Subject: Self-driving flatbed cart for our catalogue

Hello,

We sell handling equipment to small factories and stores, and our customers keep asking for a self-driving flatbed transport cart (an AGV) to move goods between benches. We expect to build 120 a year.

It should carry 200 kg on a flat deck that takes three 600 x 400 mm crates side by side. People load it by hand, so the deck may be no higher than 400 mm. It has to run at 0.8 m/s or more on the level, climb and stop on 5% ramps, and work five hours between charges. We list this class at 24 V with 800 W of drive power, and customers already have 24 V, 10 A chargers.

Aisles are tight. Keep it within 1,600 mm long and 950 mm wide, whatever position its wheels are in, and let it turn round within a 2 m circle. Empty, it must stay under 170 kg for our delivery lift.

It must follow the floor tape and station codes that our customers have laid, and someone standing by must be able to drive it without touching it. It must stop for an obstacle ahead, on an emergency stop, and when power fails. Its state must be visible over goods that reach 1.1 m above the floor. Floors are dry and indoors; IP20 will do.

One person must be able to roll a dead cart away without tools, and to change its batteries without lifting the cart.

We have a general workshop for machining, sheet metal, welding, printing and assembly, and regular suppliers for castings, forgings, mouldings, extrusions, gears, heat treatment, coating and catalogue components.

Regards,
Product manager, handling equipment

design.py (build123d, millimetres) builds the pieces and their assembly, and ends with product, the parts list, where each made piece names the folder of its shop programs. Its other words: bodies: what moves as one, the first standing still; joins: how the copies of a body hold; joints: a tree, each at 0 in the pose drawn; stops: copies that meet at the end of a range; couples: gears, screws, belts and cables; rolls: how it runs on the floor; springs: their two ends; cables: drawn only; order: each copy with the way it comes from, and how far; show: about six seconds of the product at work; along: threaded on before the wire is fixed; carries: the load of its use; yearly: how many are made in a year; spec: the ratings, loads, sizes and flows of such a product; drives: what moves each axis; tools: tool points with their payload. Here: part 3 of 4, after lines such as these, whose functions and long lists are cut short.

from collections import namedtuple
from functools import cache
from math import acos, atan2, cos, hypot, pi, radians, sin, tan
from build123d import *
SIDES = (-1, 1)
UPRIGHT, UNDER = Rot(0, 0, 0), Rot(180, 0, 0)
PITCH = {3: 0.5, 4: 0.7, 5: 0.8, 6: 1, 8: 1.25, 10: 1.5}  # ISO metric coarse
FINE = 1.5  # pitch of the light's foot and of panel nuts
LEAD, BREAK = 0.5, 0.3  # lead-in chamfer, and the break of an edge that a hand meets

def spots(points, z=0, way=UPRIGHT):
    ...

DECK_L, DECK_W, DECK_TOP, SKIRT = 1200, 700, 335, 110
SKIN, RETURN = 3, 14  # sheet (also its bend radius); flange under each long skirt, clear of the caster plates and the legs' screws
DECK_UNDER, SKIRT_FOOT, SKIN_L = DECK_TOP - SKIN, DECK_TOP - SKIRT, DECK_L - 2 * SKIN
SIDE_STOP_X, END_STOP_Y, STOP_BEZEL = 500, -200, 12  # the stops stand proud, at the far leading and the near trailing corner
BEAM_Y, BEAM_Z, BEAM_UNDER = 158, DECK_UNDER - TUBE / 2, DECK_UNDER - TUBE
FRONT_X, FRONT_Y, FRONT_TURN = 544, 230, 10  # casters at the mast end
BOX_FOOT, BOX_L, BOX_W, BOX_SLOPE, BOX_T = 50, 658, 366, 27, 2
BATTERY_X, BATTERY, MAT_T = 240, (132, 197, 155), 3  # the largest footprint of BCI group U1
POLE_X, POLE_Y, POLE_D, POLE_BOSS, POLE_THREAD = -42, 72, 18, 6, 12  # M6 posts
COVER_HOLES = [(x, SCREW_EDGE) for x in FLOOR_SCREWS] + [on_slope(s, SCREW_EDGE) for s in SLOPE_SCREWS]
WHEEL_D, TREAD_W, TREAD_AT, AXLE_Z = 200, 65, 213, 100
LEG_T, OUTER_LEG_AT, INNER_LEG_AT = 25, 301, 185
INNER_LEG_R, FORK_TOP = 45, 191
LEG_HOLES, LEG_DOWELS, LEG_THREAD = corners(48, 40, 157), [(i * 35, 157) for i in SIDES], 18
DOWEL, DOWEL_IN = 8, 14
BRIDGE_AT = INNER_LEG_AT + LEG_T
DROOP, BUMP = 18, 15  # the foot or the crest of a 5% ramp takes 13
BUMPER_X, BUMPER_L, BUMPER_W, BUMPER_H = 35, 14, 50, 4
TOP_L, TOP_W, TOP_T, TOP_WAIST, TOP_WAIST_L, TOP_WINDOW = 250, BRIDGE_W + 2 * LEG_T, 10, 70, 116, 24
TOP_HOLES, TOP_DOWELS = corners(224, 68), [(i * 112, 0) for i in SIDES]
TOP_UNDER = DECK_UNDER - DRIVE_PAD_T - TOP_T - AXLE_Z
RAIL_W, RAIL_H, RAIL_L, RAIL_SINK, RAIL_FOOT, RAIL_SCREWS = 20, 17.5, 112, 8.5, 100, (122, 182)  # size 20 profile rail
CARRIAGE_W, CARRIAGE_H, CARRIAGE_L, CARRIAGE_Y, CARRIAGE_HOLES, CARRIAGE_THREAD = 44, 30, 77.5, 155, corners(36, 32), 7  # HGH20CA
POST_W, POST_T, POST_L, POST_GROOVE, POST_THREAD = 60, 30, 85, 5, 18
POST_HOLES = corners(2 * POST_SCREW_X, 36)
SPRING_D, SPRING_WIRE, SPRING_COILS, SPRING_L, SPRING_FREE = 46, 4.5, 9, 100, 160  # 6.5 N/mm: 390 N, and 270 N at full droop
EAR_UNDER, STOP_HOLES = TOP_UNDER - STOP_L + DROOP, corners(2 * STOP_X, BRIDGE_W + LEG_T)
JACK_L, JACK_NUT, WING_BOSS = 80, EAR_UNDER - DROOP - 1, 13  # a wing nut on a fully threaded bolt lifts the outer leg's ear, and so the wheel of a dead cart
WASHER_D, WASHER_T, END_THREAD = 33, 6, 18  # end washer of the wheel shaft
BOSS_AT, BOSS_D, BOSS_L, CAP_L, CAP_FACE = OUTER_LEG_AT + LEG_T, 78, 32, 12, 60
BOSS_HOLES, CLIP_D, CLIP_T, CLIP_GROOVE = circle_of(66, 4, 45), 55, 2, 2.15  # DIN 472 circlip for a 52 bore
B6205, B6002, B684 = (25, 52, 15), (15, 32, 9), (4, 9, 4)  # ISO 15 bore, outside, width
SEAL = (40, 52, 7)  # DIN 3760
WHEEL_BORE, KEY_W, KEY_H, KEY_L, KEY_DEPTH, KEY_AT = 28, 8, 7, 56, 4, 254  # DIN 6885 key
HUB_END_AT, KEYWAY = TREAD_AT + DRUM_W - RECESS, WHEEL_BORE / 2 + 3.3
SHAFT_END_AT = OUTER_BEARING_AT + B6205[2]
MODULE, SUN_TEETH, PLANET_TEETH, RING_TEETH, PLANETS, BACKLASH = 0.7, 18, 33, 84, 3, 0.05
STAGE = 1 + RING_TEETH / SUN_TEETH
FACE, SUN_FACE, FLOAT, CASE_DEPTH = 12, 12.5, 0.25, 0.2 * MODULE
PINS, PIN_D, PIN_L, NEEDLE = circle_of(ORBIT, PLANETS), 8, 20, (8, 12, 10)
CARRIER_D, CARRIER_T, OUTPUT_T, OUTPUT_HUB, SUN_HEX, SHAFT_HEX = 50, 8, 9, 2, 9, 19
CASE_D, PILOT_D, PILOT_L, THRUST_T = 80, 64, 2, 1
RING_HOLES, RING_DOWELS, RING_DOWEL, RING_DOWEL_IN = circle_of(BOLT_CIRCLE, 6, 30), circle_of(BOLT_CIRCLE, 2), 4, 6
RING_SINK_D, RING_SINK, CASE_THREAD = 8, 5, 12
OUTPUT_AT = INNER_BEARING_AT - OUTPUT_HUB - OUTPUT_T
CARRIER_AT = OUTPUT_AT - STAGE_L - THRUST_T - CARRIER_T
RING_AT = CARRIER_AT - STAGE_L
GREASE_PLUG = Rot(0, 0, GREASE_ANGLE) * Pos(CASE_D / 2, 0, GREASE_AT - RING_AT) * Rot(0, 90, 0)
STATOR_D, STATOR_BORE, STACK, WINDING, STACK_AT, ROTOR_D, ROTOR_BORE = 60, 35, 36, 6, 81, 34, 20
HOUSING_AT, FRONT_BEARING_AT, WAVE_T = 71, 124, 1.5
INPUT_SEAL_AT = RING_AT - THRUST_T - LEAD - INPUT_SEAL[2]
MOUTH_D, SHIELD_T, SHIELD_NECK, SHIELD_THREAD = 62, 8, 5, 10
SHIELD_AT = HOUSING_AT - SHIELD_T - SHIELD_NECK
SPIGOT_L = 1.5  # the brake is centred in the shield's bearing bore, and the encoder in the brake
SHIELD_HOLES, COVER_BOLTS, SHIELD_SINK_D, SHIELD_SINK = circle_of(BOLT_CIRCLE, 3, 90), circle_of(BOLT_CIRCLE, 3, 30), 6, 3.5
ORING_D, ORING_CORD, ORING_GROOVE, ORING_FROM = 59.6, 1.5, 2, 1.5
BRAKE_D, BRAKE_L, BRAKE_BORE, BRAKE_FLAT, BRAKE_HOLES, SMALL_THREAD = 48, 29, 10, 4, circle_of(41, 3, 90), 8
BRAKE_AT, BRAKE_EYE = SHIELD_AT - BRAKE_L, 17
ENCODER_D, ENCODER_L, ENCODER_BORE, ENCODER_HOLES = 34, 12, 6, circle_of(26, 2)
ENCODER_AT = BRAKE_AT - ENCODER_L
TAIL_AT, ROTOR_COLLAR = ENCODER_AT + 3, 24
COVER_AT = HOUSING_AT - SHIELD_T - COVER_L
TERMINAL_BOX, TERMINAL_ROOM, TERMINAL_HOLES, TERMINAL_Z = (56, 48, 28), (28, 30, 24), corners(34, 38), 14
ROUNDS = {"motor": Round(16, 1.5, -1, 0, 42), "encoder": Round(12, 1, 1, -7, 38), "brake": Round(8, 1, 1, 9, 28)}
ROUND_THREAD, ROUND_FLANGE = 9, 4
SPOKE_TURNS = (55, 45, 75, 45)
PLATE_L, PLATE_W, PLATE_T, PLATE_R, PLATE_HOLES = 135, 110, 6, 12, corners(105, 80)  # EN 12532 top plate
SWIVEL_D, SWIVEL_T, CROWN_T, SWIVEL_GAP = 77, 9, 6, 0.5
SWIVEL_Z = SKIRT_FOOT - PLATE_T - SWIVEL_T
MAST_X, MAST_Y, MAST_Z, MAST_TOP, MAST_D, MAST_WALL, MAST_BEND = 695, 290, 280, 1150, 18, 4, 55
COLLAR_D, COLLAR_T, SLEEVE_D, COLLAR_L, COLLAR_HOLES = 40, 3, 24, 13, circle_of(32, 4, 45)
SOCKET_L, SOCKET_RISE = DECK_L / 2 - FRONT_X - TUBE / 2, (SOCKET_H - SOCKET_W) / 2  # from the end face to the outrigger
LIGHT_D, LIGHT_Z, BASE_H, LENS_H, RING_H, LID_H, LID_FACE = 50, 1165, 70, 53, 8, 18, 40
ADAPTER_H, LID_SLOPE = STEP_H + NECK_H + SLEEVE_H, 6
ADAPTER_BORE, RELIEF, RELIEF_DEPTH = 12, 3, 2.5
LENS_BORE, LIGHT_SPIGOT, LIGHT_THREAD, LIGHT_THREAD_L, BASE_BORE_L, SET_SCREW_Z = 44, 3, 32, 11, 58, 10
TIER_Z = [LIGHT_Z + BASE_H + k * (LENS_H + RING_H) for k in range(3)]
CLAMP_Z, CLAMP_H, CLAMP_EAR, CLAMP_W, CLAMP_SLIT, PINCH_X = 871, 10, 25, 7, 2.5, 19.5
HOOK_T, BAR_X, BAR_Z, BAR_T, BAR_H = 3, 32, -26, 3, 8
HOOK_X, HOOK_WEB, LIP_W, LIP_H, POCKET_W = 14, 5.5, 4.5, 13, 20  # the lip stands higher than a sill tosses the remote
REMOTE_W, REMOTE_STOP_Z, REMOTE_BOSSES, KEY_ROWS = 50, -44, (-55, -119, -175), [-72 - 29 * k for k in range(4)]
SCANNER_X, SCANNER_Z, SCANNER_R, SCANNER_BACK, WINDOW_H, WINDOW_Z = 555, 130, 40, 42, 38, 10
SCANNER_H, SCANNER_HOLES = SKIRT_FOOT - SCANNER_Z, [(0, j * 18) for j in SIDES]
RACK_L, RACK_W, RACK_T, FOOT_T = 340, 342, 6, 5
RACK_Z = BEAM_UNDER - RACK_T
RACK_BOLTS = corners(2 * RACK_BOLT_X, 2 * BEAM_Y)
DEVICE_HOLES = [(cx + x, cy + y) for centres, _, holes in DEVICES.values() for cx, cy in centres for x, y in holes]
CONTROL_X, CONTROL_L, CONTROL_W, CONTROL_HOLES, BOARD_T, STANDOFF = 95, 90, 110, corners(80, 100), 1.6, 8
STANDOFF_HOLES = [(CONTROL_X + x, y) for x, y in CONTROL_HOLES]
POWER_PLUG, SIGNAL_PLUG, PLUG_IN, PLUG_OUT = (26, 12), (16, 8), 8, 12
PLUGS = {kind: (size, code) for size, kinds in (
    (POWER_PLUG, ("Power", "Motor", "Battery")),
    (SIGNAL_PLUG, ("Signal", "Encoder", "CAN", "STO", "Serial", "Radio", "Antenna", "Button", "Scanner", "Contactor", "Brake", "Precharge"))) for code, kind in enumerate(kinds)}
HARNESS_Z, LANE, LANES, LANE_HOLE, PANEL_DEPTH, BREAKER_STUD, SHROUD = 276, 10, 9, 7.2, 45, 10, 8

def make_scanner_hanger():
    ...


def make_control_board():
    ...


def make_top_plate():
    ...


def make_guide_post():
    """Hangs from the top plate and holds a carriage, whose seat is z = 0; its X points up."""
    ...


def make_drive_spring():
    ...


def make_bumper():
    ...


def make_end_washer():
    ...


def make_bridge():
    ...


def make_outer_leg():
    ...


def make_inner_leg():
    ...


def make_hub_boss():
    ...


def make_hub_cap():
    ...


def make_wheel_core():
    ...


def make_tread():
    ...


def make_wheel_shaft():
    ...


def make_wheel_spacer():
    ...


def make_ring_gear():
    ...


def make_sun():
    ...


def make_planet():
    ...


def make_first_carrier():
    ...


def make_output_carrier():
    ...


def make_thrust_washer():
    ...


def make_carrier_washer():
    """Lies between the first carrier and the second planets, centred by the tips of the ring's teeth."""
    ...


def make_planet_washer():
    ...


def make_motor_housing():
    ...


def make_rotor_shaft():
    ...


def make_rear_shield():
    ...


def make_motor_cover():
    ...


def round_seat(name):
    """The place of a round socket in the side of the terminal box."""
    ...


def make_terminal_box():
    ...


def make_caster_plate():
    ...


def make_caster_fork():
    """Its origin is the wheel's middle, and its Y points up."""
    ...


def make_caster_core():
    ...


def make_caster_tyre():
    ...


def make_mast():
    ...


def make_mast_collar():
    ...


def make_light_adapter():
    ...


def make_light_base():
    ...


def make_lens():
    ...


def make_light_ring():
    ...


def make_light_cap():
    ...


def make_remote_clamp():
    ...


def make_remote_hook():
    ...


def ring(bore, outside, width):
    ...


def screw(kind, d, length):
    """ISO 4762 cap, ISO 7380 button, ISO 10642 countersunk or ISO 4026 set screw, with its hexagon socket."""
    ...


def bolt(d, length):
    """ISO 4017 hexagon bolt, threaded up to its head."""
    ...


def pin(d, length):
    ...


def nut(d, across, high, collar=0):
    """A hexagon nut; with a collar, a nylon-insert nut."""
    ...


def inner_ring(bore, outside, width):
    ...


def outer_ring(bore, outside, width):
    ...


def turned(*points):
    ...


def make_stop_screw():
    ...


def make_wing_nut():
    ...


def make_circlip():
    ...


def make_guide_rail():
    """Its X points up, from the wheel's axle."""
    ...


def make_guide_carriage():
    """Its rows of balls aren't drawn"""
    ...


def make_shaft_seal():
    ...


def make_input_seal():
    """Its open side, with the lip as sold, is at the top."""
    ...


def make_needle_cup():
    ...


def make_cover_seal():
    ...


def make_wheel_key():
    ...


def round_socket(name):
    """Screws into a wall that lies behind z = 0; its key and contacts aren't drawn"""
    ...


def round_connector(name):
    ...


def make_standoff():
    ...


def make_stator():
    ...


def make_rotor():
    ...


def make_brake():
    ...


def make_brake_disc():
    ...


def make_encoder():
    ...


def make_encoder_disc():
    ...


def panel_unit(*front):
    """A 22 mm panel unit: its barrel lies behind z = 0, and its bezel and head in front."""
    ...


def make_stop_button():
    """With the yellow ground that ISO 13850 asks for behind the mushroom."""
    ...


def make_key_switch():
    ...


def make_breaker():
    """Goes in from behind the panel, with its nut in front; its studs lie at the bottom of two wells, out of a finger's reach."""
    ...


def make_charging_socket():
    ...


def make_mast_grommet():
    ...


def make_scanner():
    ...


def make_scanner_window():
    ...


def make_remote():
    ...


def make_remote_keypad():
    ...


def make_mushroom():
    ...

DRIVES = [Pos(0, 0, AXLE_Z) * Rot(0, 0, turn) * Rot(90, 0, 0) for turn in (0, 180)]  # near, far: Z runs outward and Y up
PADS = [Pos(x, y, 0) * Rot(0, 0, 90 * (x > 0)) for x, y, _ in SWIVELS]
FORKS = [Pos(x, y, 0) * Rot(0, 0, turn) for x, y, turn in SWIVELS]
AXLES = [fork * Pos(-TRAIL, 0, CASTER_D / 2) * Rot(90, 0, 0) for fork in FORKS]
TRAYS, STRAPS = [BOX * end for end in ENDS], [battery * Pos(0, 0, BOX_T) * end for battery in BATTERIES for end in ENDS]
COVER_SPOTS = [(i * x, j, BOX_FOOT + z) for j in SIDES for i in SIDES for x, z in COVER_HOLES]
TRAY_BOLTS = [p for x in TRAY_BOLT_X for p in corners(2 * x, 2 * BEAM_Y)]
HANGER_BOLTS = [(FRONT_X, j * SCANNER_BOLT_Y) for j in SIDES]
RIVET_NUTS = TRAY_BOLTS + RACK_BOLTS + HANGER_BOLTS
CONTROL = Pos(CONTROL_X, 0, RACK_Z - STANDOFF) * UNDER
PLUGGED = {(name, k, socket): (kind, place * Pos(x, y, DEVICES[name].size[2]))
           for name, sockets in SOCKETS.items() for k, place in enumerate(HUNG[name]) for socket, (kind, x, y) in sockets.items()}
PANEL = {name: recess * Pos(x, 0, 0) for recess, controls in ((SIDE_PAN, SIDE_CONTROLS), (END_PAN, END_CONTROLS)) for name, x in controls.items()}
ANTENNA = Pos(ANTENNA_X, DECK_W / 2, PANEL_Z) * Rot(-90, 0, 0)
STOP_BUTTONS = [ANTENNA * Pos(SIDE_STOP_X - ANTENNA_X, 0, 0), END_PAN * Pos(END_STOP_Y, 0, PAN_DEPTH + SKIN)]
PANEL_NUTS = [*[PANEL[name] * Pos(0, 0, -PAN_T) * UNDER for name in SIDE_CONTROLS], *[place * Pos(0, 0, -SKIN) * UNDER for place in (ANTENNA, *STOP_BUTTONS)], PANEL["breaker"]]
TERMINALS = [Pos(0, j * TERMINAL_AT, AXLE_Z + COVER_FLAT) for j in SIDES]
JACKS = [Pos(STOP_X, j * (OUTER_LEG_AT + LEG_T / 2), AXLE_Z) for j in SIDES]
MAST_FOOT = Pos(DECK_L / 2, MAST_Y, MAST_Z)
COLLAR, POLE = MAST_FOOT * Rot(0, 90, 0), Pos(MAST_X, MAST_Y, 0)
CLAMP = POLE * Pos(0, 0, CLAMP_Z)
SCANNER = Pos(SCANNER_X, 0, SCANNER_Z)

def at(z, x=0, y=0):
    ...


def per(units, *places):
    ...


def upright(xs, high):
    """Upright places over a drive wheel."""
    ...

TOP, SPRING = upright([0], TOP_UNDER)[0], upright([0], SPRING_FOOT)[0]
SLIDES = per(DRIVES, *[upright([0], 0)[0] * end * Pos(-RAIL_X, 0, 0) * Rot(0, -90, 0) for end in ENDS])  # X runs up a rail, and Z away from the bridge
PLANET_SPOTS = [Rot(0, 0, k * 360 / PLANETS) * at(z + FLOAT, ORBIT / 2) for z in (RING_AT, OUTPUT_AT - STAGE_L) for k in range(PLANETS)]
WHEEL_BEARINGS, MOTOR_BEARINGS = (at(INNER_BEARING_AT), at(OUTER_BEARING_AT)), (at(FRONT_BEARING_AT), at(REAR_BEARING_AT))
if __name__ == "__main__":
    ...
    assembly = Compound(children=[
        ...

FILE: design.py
        *[p * make_standoff() for p in spots(STANDOFF_HOLES, RACK_Z, UNDER)],  # Standoff
        CONTROL * make_control_board(),  # Control board-1
        *[CONTROL * p * screw("cap", 3, 6) for p in spots(CONTROL_HOLES, BOARD_T)],  # Board screw
        *[p * make_stop_button() for p in STOP_BUTTONS],  # Stop button
        *[p * at(STOP_BEZEL) * make_mushroom() for p in STOP_BUTTONS],  # Stop button head
        PANEL["reset"] * panel_unit((29, 0), (29, 10, 1), (22, 10), (22, 9), (0, 9)),  # Reset button-1
        PANEL["breaker"] * make_breaker(),  # Breaker-1
        PANEL["key"] * make_key_switch(),  # Key switch-1
        PANEL["gauge"] * panel_unit((32, 0), (32, 8, 1), (26, 8), (26, 7), (0, 7)),  # Battery gauge-1
        PANEL["socket"] * make_charging_socket(),  # Charging socket-1
        *[p * nut(22, 27, 6) for p in PANEL_NUTS],  # Panel nut
        ANTENNA * turned((0, -14), (22, -14, LEAD), (22, 0), (60, 0), (60, 6), (44, 16), (0, 16)),  # Antenna-1
        Pos(FRONT_X, 0, SKIRT_FOOT) * make_scanner_hanger(),  # Scanner hanger-1
        *[p * screw("cap", 8, 16) for p in spots(HANGER_BOLTS, BEAM_UNDER - SKIN, UNDER)],  # Hanger screw
        SCANNER * make_scanner(),  # Scanner-1
        SCANNER * at(WINDOW_Z) * make_scanner_window(),  # Scanner window-1
        *[Pos(FRONT_X, 0, 0) * p * screw("cap", 4, 10) for p in spots(SCANNER_HOLES, SKIRT_FOOT + SKIN)],  # Scanner screw

        *[p * make_top_plate() for p in per(DRIVES, TOP)],  # Top plate
        *[p * screw("cap", 10, 20) for p in per(per(DRIVES, TOP), *spots(TOP_HOLES, 0, UNDER))],  # Drive screw
        *[p * pin(DOWEL, 20) for p in per(per(DRIVES, TOP), *spots(TOP_DOWELS))],  # Top dowel
        *[p * at(CARRIAGE_H, CARRIAGE_Y) * make_guide_post() for p in SLIDES],  # Guide post
        *[p * screw("cap", 8, 25) for p in per(per(DRIVES, TOP), *spots(POST_HOLES, TOP_T))],  # Post screw
        *[p * at(0, CARRIAGE_Y) * make_guide_carriage() for p in SLIDES],  # Guide carriage
        *[p * screw("cap", 5, 30) for p in per(per(SLIDES, at(CARRIAGE_H, CARRIAGE_Y)), *spots(CARRIAGE_HOLES, POST_T - POST_GROOVE))],  # Carriage screw
        *[p * make_guide_rail() for p in SLIDES],  # Guide rail
        *[p * screw("cap", 5, 20) for p in per(SLIDES, *[at(RAIL_H - RAIL_SINK, x) for x in RAIL_SCREWS])],  # Rail screw
        *[p * make_stop_screw() for p in per(DRIVES, TOP * Pos(*STOP_HOLES[-1]) * UNDER)],  # Stop screw
        *[p * at(JACK_NUT - WING_BOSS) * UNDER * bolt(10, JACK_L) for p in JACKS],  # Jack screw
        *[p * at(JACK_NUT) * UNDER * make_wing_nut() for p in JACKS],  # Jack nut
        *[p * at(TOP_UNDER + TOP_T) * nut(10, 16, 5) for p in JACKS],  # Jack lock nut
        *[p * make_drive_spring() for p in per(DRIVES, SPRING)],  # Drive spring
        *[p * make_bumper() for p in per(DRIVES, *upright([i * BUMPER_X for i in SIDES], FORK_TOP))],  # Bumper
        *[p * make_bridge() for p in per(DRIVES, at(BRIDGE_AT))],  # Bridge
        *[DRIVES[0] * at(z) * make_outer_leg() for z in (OUTER_LEG_AT, -BOSS_AT)],  # Outer leg
        *[p * make_inner_leg() for p in per(DRIVES, at(INNER_LEG_AT))],  # Inner leg
        *[p * pin(DOWEL, 30) for p in per(DRIVES, *spots(LEG_DOWELS, BRIDGE_AT + DOWEL_IN, UNDER), *spots(LEG_DOWELS, OUTER_LEG_AT - DOWEL_IN))],  # Leg dowel
        *[p * screw("button", 8, 40) for p in per(DRIVES, *spots(LEG_HOLES, INNER_LEG_AT, UNDER), *spots(LEG_HOLES, BOSS_AT))],  # Leg screw
        *[p * make_hub_boss() for p in per(DRIVES, at(BOSS_AT))],  # Hub boss

        *[p * screw("cap", 6, 35) for p in per(DRIVES, *spots(BOSS_HOLES, OUTER_LEG_AT, UNDER))],  # Boss screw
        *[p * make_circlip() for p in per(DRIVES, at(SHAFT_END_AT))],  # Bearing circlip
        *[p * make_hub_cap() for p in per(DRIVES, at(BOSS_AT + BOSS_L))],  # Hub cap
        *[p * outer_ring(*B6205) for p in per(DRIVES, *WHEEL_BEARINGS)],  # Wheel bearing outer
        *[p * inner_ring(*B6205) for p in per(DRIVES, *WHEEL_BEARINGS)],  # Wheel bearing inner
        *[p * make_shaft_seal() for p in per(DRIVES, at(BRIDGE_AT - SEAL[2]))],  # Shaft seal
        *[p * make_wheel_shaft() for p in per(DRIVES, at(OUTPUT_AT))],  # Wheel shaft
        *[p * make_wheel_key() for p in per(DRIVES, at(KEY_AT, WHEEL_BORE / 2 - KEY_DEPTH))],  # Wheel key
        *[p * make_wheel_core() for p in per(DRIVES, at(TREAD_AT))],  # Wheel core
        *[p * make_tread() for p in per(DRIVES, at(TREAD_AT))],  # Tread
        *[p * make_wheel_spacer() for p in per(DRIVES, at(HUB_END_AT))],  # Wheel spacer
        *[p * make_end_washer() for p in per(DRIVES, at(SHAFT_END_AT))],  # Shaft washer
        *[p * screw("button", 8, 20) for p in per(DRIVES, at(SHAFT_END_AT + WASHER_T))],  # Shaft screw
        *[p * make_ring_gear() for p in per(DRIVES, at(RING_AT))],  # Ring gear
        *[p * screw("set", 6, 6) for p in per(DRIVES, at(RING_AT) * GREASE_PLUG)],  # Grease plug
        *[p * pin(RING_DOWEL, 2 * RING_DOWEL_IN) for p in per(DRIVES, *spots(RING_DOWELS, INNER_LEG_AT - RING_DOWEL_IN))],  # Ring dowel
        *[p * screw("cap", 4, 70) for p in per(DRIVES, *spots(RING_HOLES, BRIDGE_AT - RING_SINK))],  # Ring screw
        *[p * make_output_carrier() for p in per(DRIVES, at(OUTPUT_AT))],  # Output carrier
        *[p * make_first_carrier() for p in per(DRIVES, at(CARRIER_AT))],  # First carrier
        *[p * make_sun() for p in per(DRIVES, at(RING_AT), at(CARRIER_AT + CARRIER_T))],  # Sun
        *[p * make_planet() for p in per(DRIVES, *PLANET_SPOTS)],  # Planet
        *[p * at((FACE - NEEDLE[2]) / 2) * make_needle_cup() for p in per(DRIVES, *PLANET_SPOTS)],  # Needle cup
        *[p * at(FLOAT) * pin(PIN_D, PIN_L) for p in per(DRIVES, *PLANET_SPOTS)],  # Planet pin
        *[p * at(FACE + FLOAT) * make_planet_washer() for p in per(DRIVES, *PLANET_SPOTS)],  # Planet washer
        *[p * make_carrier_washer() for p in per(DRIVES, at(CARRIER_AT + CARRIER_T))],  # Carrier washer
        *[p * pin(B684[0], 20) for p in per(DRIVES, at(OUTPUT_AT + B684[2]) * UNDER)],  # Pilot pin
        *[p * outer_ring(*B684) for p in per(DRIVES, at(OUTPUT_AT))],  # Pilot bearing outer
        *[p * inner_ring(*B684) for p in per(DRIVES, at(OUTPUT_AT))],  # Pilot bearing inner
        *[p * make_thrust_washer() for p in per(DRIVES, at(RING_AT - THRUST_T))],  # Thrust washer
        *[p * make_motor_housing() for p in per(DRIVES, at(HOUSING_AT))],  # Motor housing
        *[p * make_input_seal() for p in per(DRIVES, at(INPUT_SEAL_AT))],  # Input seal
        *[p * make_stator() for p in per(DRIVES, at(STACK_AT))],  # Stator
        *[p * make_rotor() for p in per(DRIVES, at(STACK_AT))],  # Rotor
        *[p * make_rotor_shaft() for p in per(DRIVES, at(TAIL_AT))],  # Rotor shaft
        *[p * outer_ring(*B6002) for p in per(DRIVES, *MOTOR_BEARINGS)],  # Motor bearing outer
        *[p * inner_ring(*B6002) for p in per(DRIVES, *MOTOR_BEARINGS)],  # Motor bearing inner
        *[p * ring(26, B6002[1] - 0.5, WAVE_T) for p in per(DRIVES, at(SHIELD_AT + SPIGOT_L))],  # Wave washer
        *[p * make_rear_shield() for p in per(DRIVES, at(SHIELD_AT))],  # Rear shield
        *[p * screw("cap", 3, 12) for p in per(DRIVES, *spots(SHIELD_HOLES, SHIELD_AT + SHIELD_NECK + SHIELD_SINK, UNDER))],  # Shield screw
        *[p * make_cover_seal() for p in per(DRIVES, at(SHIELD_AT + ORING_FROM + ORING_GROOVE / 2))],  # Cover seal
        *[p * make_brake() for p in per(DRIVES, at(BRAKE_AT))],  # Brake
        *[p * make_brake_disc() for p in per(DRIVES, at(BRAKE_AT))],  # Brake disc
        *[p * screw("cap", 3, 35) for p in per(DRIVES, *spots(BRAKE_HOLES, BRAKE_AT, UNDER))],  # Brake screw
        *[p * make_encoder() for p in per(DRIVES, at(ENCODER_AT))],  # Encoder
        *[p * make_encoder_disc() for p in per(DRIVES, at(ENCODER_AT))],  # Encoder disc
        *[p * screw("cap", 3, 12) for p in per(DRIVES, *spots(ENCODER_HOLES, ENCODER_AT + 5, UNDER))],  # Encoder screw
        *[p * make_motor_cover() for p in per(DRIVES, at(COVER_AT))],  # Motor cover
        *[p * screw("cap", 4, 70) for p in per(DRIVES, *spots(COVER_BOLTS, COVER_AT, UNDER))],  # Motor cover screw
        *[p * make_terminal_box() for p in TERMINALS],  # Terminal box
        *[p * screw("cap", 3, 35) for p in per(TERMINALS, *spots(TERMINAL_HOLES, TERMINAL_BOX[2]))],  # Terminal screw
        *[p * round_socket("motor") for p in per(TERMINALS, round_seat("motor"))],  # Motor socket
        *[p * round_socket("encoder") for p in per(TERMINALS, round_seat("encoder"))],  # Encoder socket
        *[p * round_socket("brake") for p in per(TERMINALS, round_seat("brake"))],  # Brake socket
        *[p * at(ROUND_FLANGE) * round_connector("motor") for p in per(TERMINALS, round_seat("motor"))],  # Motor connector
        *[p * at(ROUND_FLANGE) * round_connector("encoder") for p in per(TERMINALS, round_seat("encoder"))],  # Encoder connector
        *[p * at(ROUND_FLANGE) * round_connector("brake") for p in per(TERMINALS, round_seat("brake"))],  # Brake connector

        *[p * make_caster_plate() for p in per(PADS, at(SKIRT_FOOT - PLATE_T))],  # Caster plate
        *[p * screw("button", 10, 16) for p in per(PADS, *spots(PLATE_HOLES, SKIRT_FOOT - PLATE_T, UNDER))],  # Caster screw
        *[p * make_caster_fork() for p in AXLES],  # Caster fork
        *[p * Rot(0, 0, turn) * make_caster_core() for p, turn in zip(AXLES, SPOKE_TURNS)],  # Caster core
        *[p * make_caster_tyre() for p in AXLES],  # Caster tyre

        MAST_FOOT * make_mast(),  # Mast-1
        COLLAR * at(-SOCKET_L) * make_mast_grommet(),  # Mast grommet-1
        COLLAR * make_mast_collar(),  # Mast collar-1
        *[COLLAR * p * screw("button", 4, 12) for p in spots(COLLAR_HOLES, COLLAR_T)],  # Collar screw
        POLE * at(LIGHT_Z) * make_light_adapter(),  # Light adapter-1
        POLE * at(LIGHT_Z - ADAPTER_H + SET_SCREW_Z, MAST_D / 2 + 3) * Rot(0, 90, 0) * screw("set", 3, 3),  # Adapter screw-1
        POLE * at(LIGHT_Z) * make_light_base(),  # Light base-1
        POLE * at(TIER_Z[0]) * make_lens(),  # Green lens-1
        POLE * at(TIER_Z[1]) * make_lens(),  # Amber lens-1
        POLE * at(TIER_Z[2]) * make_lens(),  # Red lens-1
        *[POLE * at(z + LENS_H) * make_light_ring() for z in TIER_Z[:2]],  # Light ring
        POLE * at(TIER_Z[2] + LENS_H) * make_light_cap(),  # Light cap-1
        CLAMP * make_remote_clamp(),  # Remote clamp-1
        *[CLAMP * Pos(0, j * (CLAMP_W + HOOK_T) / 2, 0) * Rot(90, 0, 0) * make_remote_hook() for j in SIDES],  # Remote hook
        CLAMP * Pos(PINCH_X, -CLAMP_W / 2 - HOOK_T, 0) * Rot(90, 0, 0) * screw("button", 4, 20),  # Pinch screw-1
        CLAMP * Pos(PINCH_X, CLAMP_W / 2 + HOOK_T, 0) * Rot(-90, 0, 0) * nut(4, 7, 3.2, 1.8),  # Pinch nut-1
        CLAMP * make_remote(),  # Remote-1
        CLAMP * make_remote_keypad(),  # Remote keypad-1
        CLAMP * at(REMOTE_STOP_Z, 70) * Rot(0, 90, 0) * turned((0, 0), (26, 0), (26, 4), (29, 4), (29, 9), (26, 9), (26, 11), (29, 11), (29, 15), (0, 15)),  # Remote stop collar-1
        CLAMP * at(REMOTE_STOP_Z, 85) * Rot(0, 90, 0) * make_mushroom(),  # Remote stop-1
        *[CLAMP * at(z, 55, j * (REMOTE_W / 2 + 3)) * Rot(0, 90, 0) * turned((0, 0), (6, 0), (6, 3, 1), (0, 3)) for j in SIDES for z in REMOTE_BOSSES],  # Remote screw head
    ])

# ---------------------------------------------------------------- product: pieces

S235, S355, ALU, C45 = "mild steel S235", "structural steel S355", "aluminium 6061-T6", "steel C45"
CRMO, CASE, FREE, INOX = "alloy steel 42CrMo4", "case-hardening steel 16MnCr5", "free-cutting steel 11SMnPb30", "stainless steel 304"
GREY, BLUE, BLACK, SILVER, ZINC, BRIGHT = "#8d90a3 paint", "#05607f paint", "#2c2c2e paint", "aluminium", "zinc steel", "steel"


def made(material, finish, *names, **more):
    return {name: {"folder": name.lower().replace(" ", "_"), "material": material, "finish": finish, **more} for name in names}


def standard(size, *names):
    return {name: {"bought": size} for name in names}


def bought(name, finish, material, grams, *threads):
    return {"bought": name, "finish": finish, "material": material, "grams": grams, **({"threads": list(threads)} if threads else {})}


def thread(male, d, z0, z1, x=0, y=0, pitch=None):
    return {"male": male, "d": d, "pitch": pitch or PITCH.get(d, FINE), "from": [x, y, z0], "to": [x, y, z1]}


def round_pair(name, sold_as, grams):
    """A round panel socket, and the connector that screws onto it."""
    d, pitch = ROUNDS[name.lower()][:2]
    ends = [thread(True, d, 0, -ROUND_THREAD, pitch=pitch), thread(True, d, ROUND_FLANGE, ROUND_FLANGE + ROUND_THREAD, pitch=pitch)]
    return {f"{name} socket": bought(f"keyed panel socket {sold_as}", "nickel", "brass", grams, *ends),
            f"{name} connector": bought(f"keyed cable connector {sold_as}", DARK, "PA6", grams, thread(False, d, 0, ROUND_THREAD + 1, pitch=pitch))}


MOTOR = "frameless brushless servo motor 60 mm, 24 V 400 W, 1.27 N m at 3000 rpm"
MOTOR_BEARING = "ball bearing 6002-2RS C3, sealed and greased for life"  # C3: both rings of the front one are pressed
BRAKE = "spring-applied brake 24 V 7 W, 1.5 N m"
ENCODER = "absolute kit encoder 5 V, 14 bit"  # the driver measures its angle to the magnets once, and stores it
CASTER = "swivel castor with rubber tyre, 190 x 34, plate 135 x 110, 300 kg"
LIGHT = "stack light 50 mm, three LED tiers, 24 V 1.5 W"
SCANNER_UNIT = "safety laser scanner 24 V 6 W, 270 degrees, performance level d, stop and slow fields, outputs on while clear"
REMOTE = "radio remote control, 8 keys and stop, with its cells"
LASHING = "lashing strap 25 mm with cam buckle and bolt-on ends, 250 daN"
STOP = "emergency stop button 22 mm, 2 NC, 24 V 6 A"
PANEL_THREAD, DARK = thread(True, 22, 0, -14), "black plastic"

PIECES = {
    **made(S235, GREY, "Deck skin", "End plate", "Mast end plate", "Mast socket", "Side pan", "End pan", "Long beam", "Cross beam", "Outrigger", "Riser", "Caster pad", "Drive pad"),
    **made(S235, GREY, "Tray", "Motor tunnel", "Tray tie", "Valance", "Battery cradle", "Scanner hanger"),
    **made(S235, BLUE, "Side cover"),
    **made("rubber", "black rubber", "Battery mat", "Bumper"),
    **made("rubber", "#b9b90c rubber", "Tread"),
    **made("aluminium 5052-H32", SILVER, "Electrical plate"),
    **made("FR4", "green plastic", "Control board"),
    **made(ALU, BLACK, "Bridge", "Outer leg", "Inner leg", "Motor housing", "Rear shield", "Motor cover", "Terminal box"),
    **made(ALU, SILVER, "Hub boss", "Hub cap", "Guide post"),
    **made(ALU, SILVER, "Light adapter", threads=[thread(True, LIGHT_THREAD, RELIEF, LIGHT_THREAD_L)]),
    **made(ALU, "#142d86 paint", "Remote clamp"),
    **made("aluminium A356", BLACK, "Wheel core"),
    **made(C45, BRIGHT, "Rotor shaft"),
    **made(CRMO, BRIGHT, "Wheel shaft", "Output carrier", "First carrier"),
    **made(CRMO, "blackened steel", "Ring gear"),
    **made(CASE, BRIGHT, "Sun", "Planet"),
    **made(FREE, ZINC, "Wheel spacer"),
    **made(FREE, ZINC, "Shaft washer", folder="end_washer"),
    **made("phosphor bronze", "bronze", "Thrust washer", "Carrier washer", "Planet washer"),
    **made("spring steel", "blackened steel", "Drive spring"),
    **made(S355, "#b9b3a4 paint", "Mast", "Mast collar"),
    **made(S355, ZINC, "Top plate", threads=[thread(False, 10, 0, TOP_T, x, y) for x, y in STOP_HOLES]),
    **made(INOX, "stainless steel", "Remote hook"),

    **standard("ISO4762 M3x6", "Board screw"), **standard("ISO4762 M3x12", "Shield screw", "Encoder screw"), **standard("ISO4762 M3x35", "Brake screw", "Terminal screw"),
    **standard("ISO4762 M4x10", "Device screw", "Scanner screw"), **standard("ISO4762 M4x70", "Ring screw", "Motor cover screw"),
    **standard("ISO4762 M5x8", "Strap screw"), **standard("ISO4762 M5x20", "Rail screw"), **standard("ISO4762 M5x30", "Carriage screw"), **standard("ISO4762 M6x35", "Boss screw"),
    **standard("ISO4762 M8x16", "Tray screw", "Hanger screw"), **standard("ISO4762 M8x20", "Plate screw"), **standard("ISO4762 M8x25", "Post screw"),
    **standard("ISO4762 M10x20", "Drive screw"), **standard("ISO4017 M10x80", "Jack screw"), **standard("ISO4017 M6x12", "Terminal bolt"),
    **standard("ISO7380 M4x8", "Cover screw"), **standard("ISO7380 M4x12", "Collar screw"), **standard("ISO7380 M4x20", "Pinch screw"),
    **standard("ISO7380 M8x20", "Shaft screw"), **standard("ISO7380 M8x40", "Leg screw"), **standard("ISO7380 M10x16", "Caster screw"),
    **standard("ISO4026 M3x3", "Adapter screw"), **standard("ISO4026 M6x6", "Grease plug"),
    **standard("ISO10511 M4", "Pinch nut", "Sensor nut"), **standard("ISO4035 M10", "Jack lock nut"), **standard("DIN315 M10", "Jack nut"),
    **standard("CLINCH M4", "Clinch nut"), **standard("CLINCH M5", "Strap nut"), **standard("STUD M4x16", "Sensor stud"),
    **standard("ISO2338 8x20", "Top dowel"), **standard("ISO2338 8x30", "Leg dowel"), **standard("ISO2338 4x12", "Ring dowel"), **standard("ISO2338 4x20", "Pilot pin"),
    **standard("BEARING 6205", "Wheel bearing outer", "Wheel bearing inner"),
    **standard("BEARING 684", "Pilot bearing outer", "Pilot bearing inner"), **standard("ORING 59x1.5", "Cover seal"),
    "Motor bearing outer": bought(MOTOR_BEARING, BRIGHT, "steel", 20), "Motor bearing inner": bought(MOTOR_BEARING, BRIGHT, "steel", 10),
    "Stop screw": bought("shoulder screw ISO 7379 12 x 50, M10", "blackened steel", "steel", 70, thread(True, 10, 0, -16)),
    "Bearing circlip": bought("internal circlip DIN 472 52 x 2", "blackened steel", "spring steel", 8) | {"flexible": True},
    "Guide rail": bought("linear ball guide rail HGR20, 112 long, blackened", "blackened steel", "steel", 245),
    "Guide carriage": bought("linear ball guide carriage HGH20CA, sealed and greased, pitching moment 200 N m", BRIGHT, "steel", 300,
                             *[thread(False, 5, CARRIAGE_H, CARRIAGE_H - CARRIAGE_THREAD, x, y) for x, y in CARRIAGE_HOLES]),
    "Rivet nut": bought("blind rivet nut M8, flush head, knurled", ZINC, "steel", 6, thread(False, 8, 4, 15)),
    "Standoff": bought("hexagon spacer M3 x 8, male and female", "brass", "brass", 2, thread(True, 3, 0, 1 - RACK_T), thread(False, 3, STANDOFF, STANDOFF - 6)),
    "Panel nut": bought("panel nut M22 x 1.5", DARK, "PA6", 2, thread(False, 22, 0, 6)),
    "Planet pin": bought("hardened and ground dowel pin 8 h6 x 20", BRIGHT, "steel", 8),
    "Needle cup": bought("drawn cup needle roller bearing HK0810", BRIGHT, "steel", 3),
    "Wheel key": bought("parallel key DIN 6885 A 8 x 7 x 56", BRIGHT, "steel", 24),
    "Shaft seal": bought("radial shaft seal DIN 3760 A 40 x 52 x 7", "black rubber", "rubber NBR", 10),
    "Input seal": bought("radial shaft seal A 15 x 25 x 5", "black rubber", "rubber NBR", 3),
    "Wave washer": bought("wave spring washer for a 32 mm bearing, 3 mm free, 60 N at 1.5", "blackened steel", "spring steel", 1),
    "Harness grommet": bought("slit clip-on cable grommet strip for 2 mm sheet, nine ways", "black rubber", "rubber EPDM", 34),
    "Motor grommet": bought("slit cable grommet for a 25 mm hole, one way of 9", "black rubber", "rubber EPDM", 4),
    "Signal grommet": bought("slit cable grommet for a 25 mm hole, ways of 6 and 4", "black rubber", "rubber EPDM", 4),
    "Blind grommet": bought("blind grommet for a 30 mm hole", "black rubber", "rubber EPDM", 6),
    "Mast grommet": bought("cable grommet for a 10 mm bore", "black rubber", "rubber EPDM", 2),
    "Caster plate": bought(CASTER, ZINC, "steel", 850), "Caster fork": bought(CASTER, ZINC, "steel", 950),
    "Caster core": bought(CASTER, BLACK, "aluminium", 1250), "Caster tyre": bought(CASTER, "#2a2a2a rubber", "rubber", 260),
    "Light base": bought(LIGHT, SILVER, "aluminium", 130, thread(False, LIGHT_THREAD, 0, LIGHT_THREAD_L + RELIEF)),
    "Green lens": bought(LIGHT, "#0b5a10 plastic", "PC", 35), "Amber lens": bought(LIGHT, "#9a4408 plastic", "PC", 35), "Red lens": bought(LIGHT, "#a00a0a plastic", "PC", 35),
    "Light ring": bought(LIGHT, "#4b4b58 plastic", "ABS", 15), "Light cap": bought(LIGHT, SILVER, "aluminium", 40),
    "Stator": bought(MOTOR, "copper", "steel", 520), "Rotor": bought(MOTOR, BRIGHT, "steel", 160),
    "Brake": bought(BRAKE, ZINC, "steel", 270, *[thread(False, 3, 0, SMALL_THREAD, x, y) for x, y in ENCODER_HOLES]), "Brake disc": bought(BRAKE, "blackened steel", "steel", 20),
    "Encoder": bought(ENCODER, DARK, "PBT-GF30", 14), "Encoder disc": bought(ENCODER, SILVER, "aluminium", 2),
    "Battery": bought("sealed lead-acid battery 12 V 35 Ah, U1, M6 insert terminals", DARK, "ABS", 10500,
                      *[thread(False, 6, BATTERY[2] + POLE_BOSS, BATTERY[2] + POLE_BOSS - POLE_THREAD, POLE_X, j * POLE_Y) for j in SIDES]),
    "Battery fuse": bought("covered post fuse holder with bolt-down fuse 32 V 80 A, breaks 2 kA", "red plastic", "PA6", 45),
    "Cable lug": bought("sleeved crimp lug 10 mm2, M6", "tin", "copper", 7),
    "Post boot": bought("insulating boot for an 18 mm post", "black rubber", "rubber EPDM", 4),
    "Battery strap": bought(LASHING, "#1c1c1c fabric", "polyester webbing", 50), "Strap anchor": bought(LASHING, ZINC, "steel", 30),
    "Motor driver": bought("servo driver 24 V, 25 A, 60 A peak, CANopen, two-channel safe torque off, separate logic supply", "blackened steel", "aluminium", 380),
    "Breaker": bought("circuit breaker and main switch 48 V 60 A, toggle, 22 mm bushing, shrouded terminals", DARK, "bakelite", 110, thread(True, 22, 0, 10)),
    "Battery socket": bought("two-pole panel socket 60 A, with a barrier between its screw terminals", "grey plastic", "PA6", 60),
    "Contactor": bought("DC contactor 48 V 100 A, coil 24 V with suppressor, mirror contact", DARK, "PBT-GF30", 200),
    "Precharge resistor": bought("wirewound resistor 22 ohm 25 W in an aluminium case", SILVER, "aluminium", 30),
    "Precharge relay": bought("relay with force-guided contacts, 1 NO 30 V 6 A and 1 NC, coil 24 V 0.5 W with suppressor", DARK, "PBT-GF30", 50),
    "Distribution block": bought("two-pole distribution terminal block 125 A", "grey plastic", "PA6", 110),
    "Control fuse": bought("fuse holder with blade fuse 32 V 3 A", DARK, "PA6", 20),
    "Charging fuse": bought("fuse holder with blade fuse 32 V 15 A", DARK, "PA6", 20),
    "Receiver": bought("radio receiver 24 V 2 W, serial output and stop contact", "#b8401e plastic", "ABS", 130),
    "Safety relay": bought("configurable safety relay 24 V 3 W, two-channel inputs, monitored reset, six 2 A safety outputs", "yellow plastic", "PA6", 280),
    **{f"{kind} plug": bought(f"keyed power plug, 60 A, coding {code + 1}", "green plastic", "PA6", 12) if size == POWER_PLUG else
       bought(f"keyed signal plug, coding {code + 1}", "white plastic", "PA6", 4) for kind, (size, code) in PLUGS.items()},
    **round_pair("Motor", "M16, 4 poles, 25 A", 30), **round_pair("Encoder", "M12, 8 poles", 15), **round_pair("Brake", "M8, 3 poles, 3 A", 7),
    "Guide sensor": bought("optical guide sensor for floor tape and station codes, 24 V 3 W, CANopen", DARK, "ABS", 180),
    "Antenna": bought("low-profile 433 MHz antenna, 22 mm stud", DARK, "ABS", 60, PANEL_THREAD),
    "Stop button": bought(STOP, "yellow plastic", "PA6", 45, PANEL_THREAD), "Stop button head": bought(STOP, "red plastic", "PA6", 10),
    "Reset button": bought("push button 22 mm, 1 NO, 24 V 6 A", "blue plastic", "PA6", 30, PANEL_THREAD),
    "Key switch": bought("key switch 22 mm, off, on and creep, 24 V 6 A", "chrome", "zinc", 60, PANEL_THREAD),
    "Battery gauge": bought("battery gauge 22 mm, 24 V", DARK, "ABS", 25, PANEL_THREAD),
    "Charging socket": bought("three-pole female charging socket 24 V 15 A with inhibit contact", DARK, "PA6", 30, PANEL_THREAD),
    "Scanner": bought(SCANNER_UNIT, "#c9cacc paint", "aluminium", 680, *[thread(False, 4, SCANNER_H, SCANNER_H - 10, x + FRONT_X - SCANNER_X, y) for x, y in SCANNER_HOLES]),
    "Scanner window": bought(SCANNER_UNIT, "#161616 plastic", "PC", 120),
    "Remote": bought(REMOTE, "#ad3c1a plastic", "PA6-GF30", 230), "Remote keypad": bought(REMOTE, "#6d7072 plastic", "PA6", 15),
    "Remote stop collar": bought(REMOTE, DARK, "PA6", 5), "Remote stop": bought(REMOTE, "#b00808 plastic", "PA6", 8), "Remote screw head": bought(REMOTE, ZINC, "steel", 0.5),
}

# ---------------------------------------------------------------- product: bodies, joints and joins

UP, DOWN = [0, 0, 1], [0, 0, -1]
HANDS, CASTERS = ("near", "far"), ("near plain", "far plain", "near front", "far front")


def of(name, count=1, unit=0):
    """The copies of a piece in one unit, if each unit has count of them."""
    return [f"{name}-{unit * count + k + 1}" for k in range(count)]


def having(unit, counts):
    return [copy for name, count in counts.items() for copy in of(name, count, unit)]


def point(place):
    return [round(v, 3) for v in place.position]


def heading(place):
    return [round(v, 6) for v in place.z_axis.direction]


def hinge(name, on, moves, place, axis=None):
    return {"name": name, "type": "hinge", "on": on, "moves": moves, "at": point(place), "axis": axis or heading(place)}


def joined(how, *pairs):
    """Joins between two copies, one copy and several, or two lists side by side."""
    lists = [[[side] if isinstance(side, str) else side for side in pair] for pair in pairs]
    return [[a[k % len(a)], b[k % len(b)], how] for a, b in lists for k in range(max(len(a), len(b)))]


def put(copies, way=None, travel=60):
    return {"put": [copies] if isinstance(copies, str) else copies, **({"from": list(way), "travel": travel} if way else {})}


def led(copy, *path):
    """A copy that comes in by several straight moves, listed from its place outward."""
    return {"put": [copy], "path": list(path)}


def built(name, steps, way, travel=60):
    return [{"group": name, "steps": steps}, put("@" + name, way, travel)]


BODIES, JOINTS, COUPLES, JOINS, STOPS, COILS = {"frame": []}, [], [], [], [], []
ACROSS, JACK_TURN = [0, 1, 0], (EAR_UNDER + BUMP - JACK_NUT) / PITCH[10] * 360

for k, hand in enumerate(HANDS):
    one, two = (lambda name: of(name, 1, k)[0]), (lambda name: of(name, 2, k))
    planets, cups, pins, shims = (of(name, 2 * PLANETS, k) for name in ("Planet", "Needle cup", "Planet pin", "Planet washer"))
    fork, wheel, carrier, rotor, suspension, jack = (f"{hand} {part}" for part in ("fork", "wheel", "carrier", "rotor", "suspension", "jack"))
    BODIES[fork] = having(k, {
        "Bridge": 1, "Bumper": 2, "Guide rail": 2, "Rail screw": 4, "Outer leg": 1, "Inner leg": 1, "Leg dowel": 4, "Leg screw": 8, "Hub boss": 1, "Boss screw": 4, "Bearing circlip": 1, "Hub cap": 1,
        "Wheel bearing outer": 2, "Shaft seal": 1, "Ring gear": 1, "Grease plug": 1, "Ring dowel": 2, "Ring screw": 6, "Thrust washer": 1, "Motor housing": 1, "Input seal": 1, "Stator": 1, "Motor bearing outer": 2,
        "Wave washer": 1, "Rear shield": 1, "Shield screw": 3, "Cover seal": 1, "Brake": 1, "Brake screw": 3, "Encoder": 1, "Encoder screw": 2, "Motor cover": 1, "Motor cover screw": 3,
        "Terminal box": 1, "Terminal screw": 4, **{f"{name.title()} {half}": 1 for name in ROUNDS for half in ("socket", "connector")}})
    BODIES[jack] = [one("Jack nut")]
    BODIES[wheel] = pins[PLANETS:] + shims[PLANETS:] + having(k, {
        "Wheel shaft": 1, "Wheel key": 1, "Wheel core": 1, "Tread": 1, "Wheel spacer": 1, "Shaft washer": 1, "Shaft screw": 1, "Wheel bearing inner": 2, "Output carrier": 1, "Pilot bearing outer": 1})
    BODIES[carrier] = pins[:PLANETS] + shims[:PLANETS] + two("Sun")[1:] + having(k, {"First carrier": 1, "Carrier washer": 1, "Pilot pin": 1, "Pilot bearing inner": 1})
    BODIES[rotor] = two("Sun")[:1] + having(k, {"Rotor shaft": 1, "Rotor": 1, "Motor bearing inner": 2, "Brake disc": 1, "Encoder disc": 1})
    JOINTS += [
        {"name": suspension, "type": "slide", "on": "frame", "moves": fork, "at": point(SLIDES[2 * k] * at(RAIL_H / 2, CARRIAGE_Y)), "axis": UP, "range": [-DROOP, BUMP]},  # drops into dips of the floor
        {"name": jack, "type": "screw", "on": "frame", "moves": jack, "at": point(JACKS[k] * at(JACK_NUT)), "axis": UP, "pitch": PITCH[10], "range": [0, JACK_TURN], "after": {suspension: BUMP}},
        hinge(wheel, fork, wheel, DRIVES[k] * at(TREAD_AT + TREAD_W / 2), ACROSS),
        hinge(carrier, wheel, carrier, DRIVES[k] * at(OUTPUT_AT), ACROSS),
        hinge(rotor, fork, rotor, DRIVES[k] * at(FRONT_BEARING_AT), ACROSS),
    ]
    COUPLES += [
        {"follows": carrier, "drive": wheel, "ratio": STAGE - 1, "between": [two("Sun")[1], planets[PLANETS]], "planet": True},
        {"follows": rotor, "drive": wheel, "ratio": STAGE ** 2, "between": [two("Sun")[0], planets[0]], "planet": True},
    ]
    for n, spot in enumerate(PLANET_SPOTS):
        name, first = f"{hand} planet {n + 1}", n < PLANETS
        BODIES[name] = [planets[n], cups[n]]
        JOINTS.append(hinge(name, carrier if first else wheel, name, DRIVES[k] * spot * at(FACE / 2), ACROSS))
        COUPLES.append({"follows": name, "drive": wheel, "ratio": -RING_TEETH / PLANET_TEETH * (STAGE if first else 1), "between": [planets[n], one("Ring gear")], "planet": True})
    STOPS += [{"joint": suspension, "at": -DROOP, "between": [one("Inner leg"), one("Stop screw")]}, {"joint": suspension, "at": BUMP, "between": [two("Bumper")[0], one("Top plate")]},
              {"joint": jack, "at": 0, "between": [one("Jack nut"), one("Jack screw")]}]  # the wing nut is parked tight against the screw's head
    COILS.append({"copy": one("Drive spring"), "from": [fork, point(DRIVES[k] * SPRING)], "to": ["frame", point(DRIVES[k] * SPRING * at(SPRING_L))]})
    # Screws of drive units and casters get thread locker; the faces of ring gear, motor and terminal box get sealant
    # Gears and needle cups are packed with 20 g of semi-fluid gear grease (NLGI 00) between two lip seals; it is topped up at the grease plug
    JOINS += joined(  # the seals' rubber cases are oversize as sold
        "press", (two("Top dowel"), one("Top plate")), (one("Hub cap"), one("Hub boss")), (of("Leg dowel", 4, k), one("Bridge")),
        (two("Ring dowel"), one("Inner leg")), (one("Shaft seal"), one("Inner leg")), (two("Wheel bearing inner"), one("Wheel shaft")),
        (one("Pilot bearing inner"), one("Pilot pin")), (one("Pilot pin"), two("Sun")[1]),
        (pins[:PLANETS], one("First carrier")), (pins[PLANETS:], one("Output carrier")), (cups, planets), (two("Motor bearing inner"), one("Rotor shaft")),
        (two("Motor bearing outer")[0], one("Motor housing")), (two("Wheel bearing outer")[1], one("Hub boss")), (one("Rotor"), one("Rotor shaft")), (one("Input seal"), one("Motor housing")))
    JOINS += joined(  # retaining compound; the hexagons carry the torque
        "glue", (one("Output carrier"), one("Wheel shaft")), (two("Sun"), [one("Rotor shaft"), one("First carrier")]), (one("Stator"), one("Motor housing")), (one("Encoder disc"), one("Rotor shaft")))
    JOINS += joined("glue", (two("Bumper"), one("Bridge")))
    JOINS += joined("overmould", (one("Tread"), one("Wheel core")))

for k, corner in enumerate(CASTERS):
    fork, wheel = f"{corner} caster fork", f"{corner} caster wheel"
    BODIES[fork], BODIES[wheel] = of("Caster fork", 1, k), having(k, {"Caster core": 1, "Caster tyre": 1})
    JOINTS += [hinge(f"{corner} swivel", "frame", fork, FORKS[k] * at(SWIVEL_Z + SWIVEL_T / 2)), hinge(wheel, fork, wheel, AXLES[k] * UNDER)]

BEAMS, CROSS_BEAMS, OUTRIGGERS, RISERS = of("Long beam", 2), of("Cross beam", 5), of("Outrigger", 8), of("Riser", 4)
ROOF_GROMMETS = of("Motor grommet", 2) + of("Signal grommet", 2)
HOSTS = [BEAMS[y > 0] for _, y in TRAY_BOLTS + RACK_BOLTS] + 2 * [CROSS_BEAMS[3]]
OWNERS = {"driver": "Motor driver", "battery socket": "Battery socket", "contactor": "Contactor", "precharge": "Precharge relay", "receiver": "Receiver", "relay": "Safety relay", "guide": "Guide sensor"}
PLUG_HOSTS = {f"{kind} plug-{n}": f"{OWNERS[name]}-{k + 1}" for kind in PLUGS for n, (name, k, _) in enumerate((key for key, (its, _) in PLUGGED.items() if its == kind), 1)}
JOINS += joined(  # MAG fillet and stitch welds; the deck's outside seams are ground smooth; the mast is TIG welded
    "weld", (CROSS_BEAMS, BEAMS[0]), (CROSS_BEAMS, BEAMS[1]), (OUTRIGGERS, BEAMS), (RISERS, OUTRIGGERS[:2] + OUTRIGGERS[6:]), (of("Caster pad", 4), RISERS),
    (of("Drive pad", 2), OUTRIGGERS[2:6]), (of("Drive pad", 2), BEAMS), (BEAMS + OUTRIGGERS, "Deck skin-1"), (["End plate-1", "Mast end plate-1"], "Deck skin-1"),
    ("Mast socket-1", ["Mast end plate-1", OUTRIGGERS[7]]), ("Mast collar-1", "Mast-1"), (["Side pan-1", "End pan-1"], ["Deck skin-1", "End plate-1"]),
    (of("Battery cradle", 2), of("Tray", 2)), ("Motor tunnel-1", [*of("Tray", 2), "Tray tie-1", *of("Valance", 2)]), *[(valance, of("Tray", 2)) for valance in of("Valance", 2)])
JOINS += joined("crimp", (of("Rivet nut", len(RIVET_NUTS)), HOSTS))  # the bulge behind the wall isn't drawn
JOINS += joined(  # clinched by their knurls; the grommet by its rubber
    "press", (of("Clinch nut", len(COVER_SPOTS)), [f"Tray-{1 + (x > 0)}" for x, _, _ in COVER_SPOTS]), (of("Sensor stud", 2), "Tray-2"),
    *[(of("Strap nut", 2, k), of("Battery cradle", 1, k)) for k in range(2)], ("Mast grommet-1", "Mast-1"))
JOINS += joined("press", *PLUG_HOSTS.items())  # they latch, and come off by hand
JOINS += joined("press", (of("Post boot", 4), of("Battery", 2)))

JOINS += joined("snap", (ROOF_GROMMETS, "Motor tunnel-1"), ("Blind grommet-1", "Tray-1"))
JOINS += joined("glue", (of("Battery mat", 2), of("Battery cradle", 2)))
JOINS += joined("clamp", (of("Harness grommet", 2), of("Tray", 2)), ("Remote clamp-1", "Mast-1"))
BODIES["remote"] = ["Remote-1", "Remote keypad-1", "Remote stop collar-1", "Remote stop-1", *of("Remote screw head", 6)]
JOINTS.append({"name": "remote", "type": "slide", "on": "frame", "moves": "remote", "at": point(CLAMP * at(BAR_Z, BAR_X)), "axis": UP, "range": [0, LIP_H], "loose": True})


# ---------------------------------------------------------------- product: order of assembly

def drive_steps(k):
    hand, out, inward = HANDS[k], heading(DRIVES[k]), heading(DRIVES[k] * UNDER)
    n = lambda name, count=1: of(name, count, k)
    bearing = lambda name, which: [n(f"{name} bearing outer", 2)[which], n(f"{name} bearing inner", 2)[which]]
    planets, cups, pins, shims, suns = n("Planet", 6), n("Needle cup", 6), n("Planet pin", 6), n("Planet washer", 6), n("Sun", 2)
    stage = lambda first: [step for i in range(first, first + PLANETS) for step in built(f"{hand} planet {i + 1}", [put(planets[i]), put(cups[i], out, 20)], inward)]
    ends = [heading(place) for place in SLIDES[2 * k:2 * k + 2]]
    rotor = [put(n("Rotor shaft")), put(n("Rotor"), inward, 110), put(suns[0], out, 20)]
    box = [put(n("Terminal box")), *[put(n(f"{name.title()} socket"), heading(round_seat(name)), 20) for name in ROUNDS]]
    motor = [
        put(n("Motor housing")), put(bearing("Motor", 0), inward, 80), put(n("Stator"), inward, 70), *built(f"{hand} rotor", rotor, inward, 100), put(n("Rear shield"), inward, 70),
        put(n("Shield screw", 3), inward), put(bearing("Motor", 1), inward, 70), put(n("Wave washer"), inward), put(n("Cover seal"), inward), put(n("Brake") + n("Brake disc"), inward),
        put(n("Brake screw", 3), inward), put(n("Encoder") + n("Encoder disc"), inward), put(n("Encoder screw", 2), inward), put(n("Motor cover"), inward),
        put(n("Motor cover screw", 3), inward, 80), *built(f"{hand} terminal box", box, UP, 30), put(n("Terminal screw", 4), UP, 40), put(n("Input seal"), out, 30), put(n("Thrust washer"), out, 30)]
    output = [put(n("Output carrier")), put(pins[PLANETS:], inward, 30), put(shims[PLANETS:], inward, 20)]
    sun = [put(suns[1]), put(n("Pilot pin"), out, 30), put(n("Pilot bearing outer") + n("Pilot bearing inner"), out, 20)]  # pressed on the bench, with an anvil under sun and pin
    carrier = [put(n("First carrier")), put(pins[:PLANETS], inward, 30), put(shims[:PLANETS], inward, 20), *built(f"{hand} second sun", sun, out, 20), put(n("Carrier washer"), out, 30)]
    bridge = [put(n("Bridge")), put(n("Leg dowel", 4)[:2], inward, 30), put(n("Leg dowel", 4)[2:], out, 30), put(n("Bumper", 2), UP, 20),
              *[step for i, way in enumerate(ends) for step in (put(n("Guide rail", 2)[i], way, 20), put(of("Rail screw", 2, 2 * k + i), way, 30))]]
    leg = [put(n("Outer leg")), put(n("Hub boss"), out, 30), put(n("Boss screw", 4), inward)]
    posts = [step for i, way in enumerate(ends) for step in (
        put(n("Guide carriage", 2)[i], UP, 110), put(n("Guide post", 2)[i], way, 20), put(of("Carriage screw", 4, 2 * k + i), way, 40))]
    # A press holds the top plate down on the spring until the stop screw is in; the post screws are tightened after a full stroke
    return [
        put(n("Inner leg")), put(n("Ring dowel", 2), inward, 20), put(n("Shaft seal"), out, 20), put(n("Wheel shaft"), out), put(bearing("Wheel", 0), inward, 40),
        *built(f"{hand} output carrier", output, inward, 30), *stage(PLANETS), put(n("Ring gear"), inward),
        *built(f"{hand} first carrier", carrier, inward), *stage(0), *built(f"{hand} motor", motor, inward, 30), put(n("Ring screw", 6), out, 150), put(n("Grease plug"), heading(DRIVES[k] * GREASE_PLUG), 20),
        *built(f"{hand} bridge", bridge, out, 40), put(n("Leg screw", 8)[:4], inward), put(n("Wheel key"), point(Rot(0, 0, 180 * k) * at(0, 1)), 60),
        *built(f"{hand} wheel", [put(n("Wheel core")), {"put": n("Tread"), "in_place": "poured"}], out, 150), put(n("Wheel spacer"), out, 70), *built(f"{hand} outer leg", leg, out, 70),
        put(n("Leg screw", 8)[4:], out), put(bearing("Wheel", 1), out, 40), put(n("Bearing circlip"), out, 20), put(n("Shaft washer"), out, 30), put(n("Shaft screw"), out, 40), put(n("Hub cap"), out, 30),
        *posts, put(n("Drive spring"), UP, 110), *built(f"{hand} top plate", [put(n("Top plate")), put(n("Top dowel", 2), DOWN, 30)], UP), put(n("Post screw", 4), UP, 30), put(n("Stop screw"), DOWN),
        *built(f"{hand} jack screw", [put(n("Jack screw")), put(n("Jack nut"), UP, 100)], DOWN, 70), put(n("Jack lock nut"), UP, 20)]


NEAR, FAR, FRONT, BACK = [0, -1, 0], [0, 1, 0], [1, 0, 0], [-1, 0, 0]
COVERS, NUTS, COVER_SCREWS = ([of(name, count, k) for k in range(2)] for name, count in (("Side cover", 2), ("Clinch nut", 2 * len(COVER_HOLES)), ("Cover screw", 2 * len(COVER_HOLES))))
LOOSE_PLUGS = [copy for copy, host in PLUG_HOSTS.items() if host.startswith(("Battery", "Guide"))]
RING_NUTS = of("Panel nut", len(PANEL_NUTS))
FRAME_STEPS = [put(BEAMS[0]), put(CROSS_BEAMS, FAR), put(BEAMS[1], FAR), put(OUTRIGGERS, UP), put(of("Drive pad", 2), UP), put(RISERS, DOWN), put(of("Caster pad", 4), DOWN)]
RACK_STEPS = [
    put("Electrical plate-1"),
    put(of("Motor driver", 2) + of("Battery socket", 2) + ["Contactor-1", "Precharge resistor-1", "Precharge relay-1", "Distribution block-1", "Control fuse-1", "Charging fuse-1", "Receiver-1", "Safety relay-1"], DOWN),
    put(of("Device screw", len(DEVICE_HOLES)), DOWN), put(of("Standoff", 4), DOWN), put("Control board-1", DOWN), put(of("Board screw", 4), DOWN),
    put([copy for copy in PLUG_HOSTS if copy not in LOOSE_PLUGS], DOWN)]
SCANNER_STEPS = [put("Scanner hanger-1"), put(["Scanner-1", "Scanner window-1"], DOWN), put(of("Scanner screw", 2), UP, 80)]
BOX_STEPS = [
    put("Motor tunnel-1"), put("Tray tie-1", DOWN), put("Tray-1", BACK), put("Tray-2", FRONT), put(of("Valance", 2), UP, 120), put(NUTS[0], FAR, 20), put(NUTS[1], NEAR, 20), put(of("Sensor stud", 2), DOWN, 30),
    *[step for k in range(2) for step in built(f"cradle {k + 1}", [put(of("Battery cradle", 1, k)), put(of("Strap nut", 2, k), DOWN, 20)], UP, 250)],
    *[put(of("Harness grommet", 1, k), heading(tray * Rot(0, BOX_SLOPE, 0)), 20) for k, tray in enumerate(TRAYS)], put([*ROOF_GROMMETS, "Blind grommet-1"], UP, 20),
    put("Guide sensor-1", UP), put(of("Sensor nut", 2), UP), put(LOOSE_PLUGS[-1], UP), put(of("Battery mat", 2), UP, 250), put(of("Battery", 2), UP, 250),
    put(of("Battery fuse", 2) + of("Cable lug", 2), UP, 90), put(of("Terminal bolt", 4), UP, 90), put(of("Post boot", 4), UP, 90),
    *[put(having(k, {"Battery strap": 1, "Strap anchor": 2}), UP, 250) for k in range(2)], put(of("Strap screw", 4), UP, 250)]
STACK_LIGHT = ["Light base-1", "Green lens-1", "Amber lens-1", "Red lens-1", *of("Light ring", 2), "Light cap-1"]
MAST_STEPS = [
    put("Mast-1"), put("Mast collar-1", BACK), put("Mast grommet-1", BACK, 20), put("Remote clamp-1", UP, 300), put("Remote hook-1", NEAR, 20), put("Remote hook-2", FAR, 20), put("Pinch screw-1", NEAR, 30),
    put("Pinch nut-1", FAR, 20), put("Light adapter-1", UP, 30), put("Adapter screw-1", FRONT, 20), put(STACK_LIGHT, UP, 30)]
ORDER = [
    put("Deck skin-1"), *built("frame", FRAME_STEPS, BACK, DECK_L + 20), led("Side pan-1", [0, -20, 0], [0, 0, -120]),
    *built("plain end", [put("End plate-1"), put("End pan-1", FRONT, 20)], BACK), *built("mast end", [put("Mast end plate-1"), put("Mast socket-1", BACK, 20)], FRONT, 40),
    put(of("Rivet nut", len(RIVET_NUTS)), DOWN, 90), put(["Stop button-1", "Stop button head-1"], FAR, 90), put(["Reset button-1", "Key switch-1", "Battery gauge-1", "Charging socket-1", "Antenna-1"], FAR, 90),
    *[led(copy, [0, -PANEL_DEPTH, 0], [0, 0, -120]) for copy in RING_NUTS[:-2]],
    put(["Stop button-2", "Stop button head-2"], BACK, 90), led(RING_NUTS[-2], [PANEL_DEPTH, 0, 0], [0, 0, -120]), put("Breaker-1", FRONT, 40), put(RING_NUTS[-1], BACK),
    *built("electrics", RACK_STEPS, DOWN, 100), put(of("Plate screw", 4), DOWN, 100),
    *built("scanner", SCANNER_STEPS, DOWN, 100), put(of("Hanger screw", 2), DOWN, 150),
    *built("battery box", BOX_STEPS, DOWN, 320), put(of("Tray screw", len(TRAY_BOLTS)), DOWN, 100),
    # A drive unit goes up into the tunnel; for a new tread it drops out the same way, after its four screws and three connectors
    *[step for k, hand in enumerate(HANDS) for step in (*built(f"{hand} drive unit", drive_steps(k), DOWN, 290), put(of("Drive screw", 4, k), DOWN, 320))],
    *[led(f"{name.title()} connector-{k + 1}", [20 * connector.side, 0, 0], [0, 0, -130]) for k in range(2) for name, connector in ROUNDS.items()],
    # The batteries are plugged in through the open sides; unplugged, and with one end of its strap unscrewed, each slides out there under the skirt
    *[led(copy, [0, 0, -50], [0, -300, 0]) for copy in LOOSE_PLUGS[:2]],
    *[led(COVERS[k][n], [0, 0, -43], [0, 12 * j, 0], [57 * i, 0, 0], [0, 200 * j, 0]) for k, j in enumerate(SIDES) for n, i in enumerate(SIDES)],
    *[put(COVER_SCREWS[k], [0, j, 0], 20) for k, j in enumerate(SIDES)],
    *[step for k in range(len(CASTERS)) for step in (put(having(k, {"Caster plate": 1, "Caster fork": 1, "Caster core": 1, "Caster tyre": 1}), DOWN, 30), put(of("Caster screw", 4, k), DOWN, 20))],
    *built("mast", MAST_STEPS, FRONT, 40), put(of("Collar screw", 4), FRONT, 20),
    {"put": BODIES["remote"], "path": [[0, 0, LIP_H], [60, 0, 0]]},
]
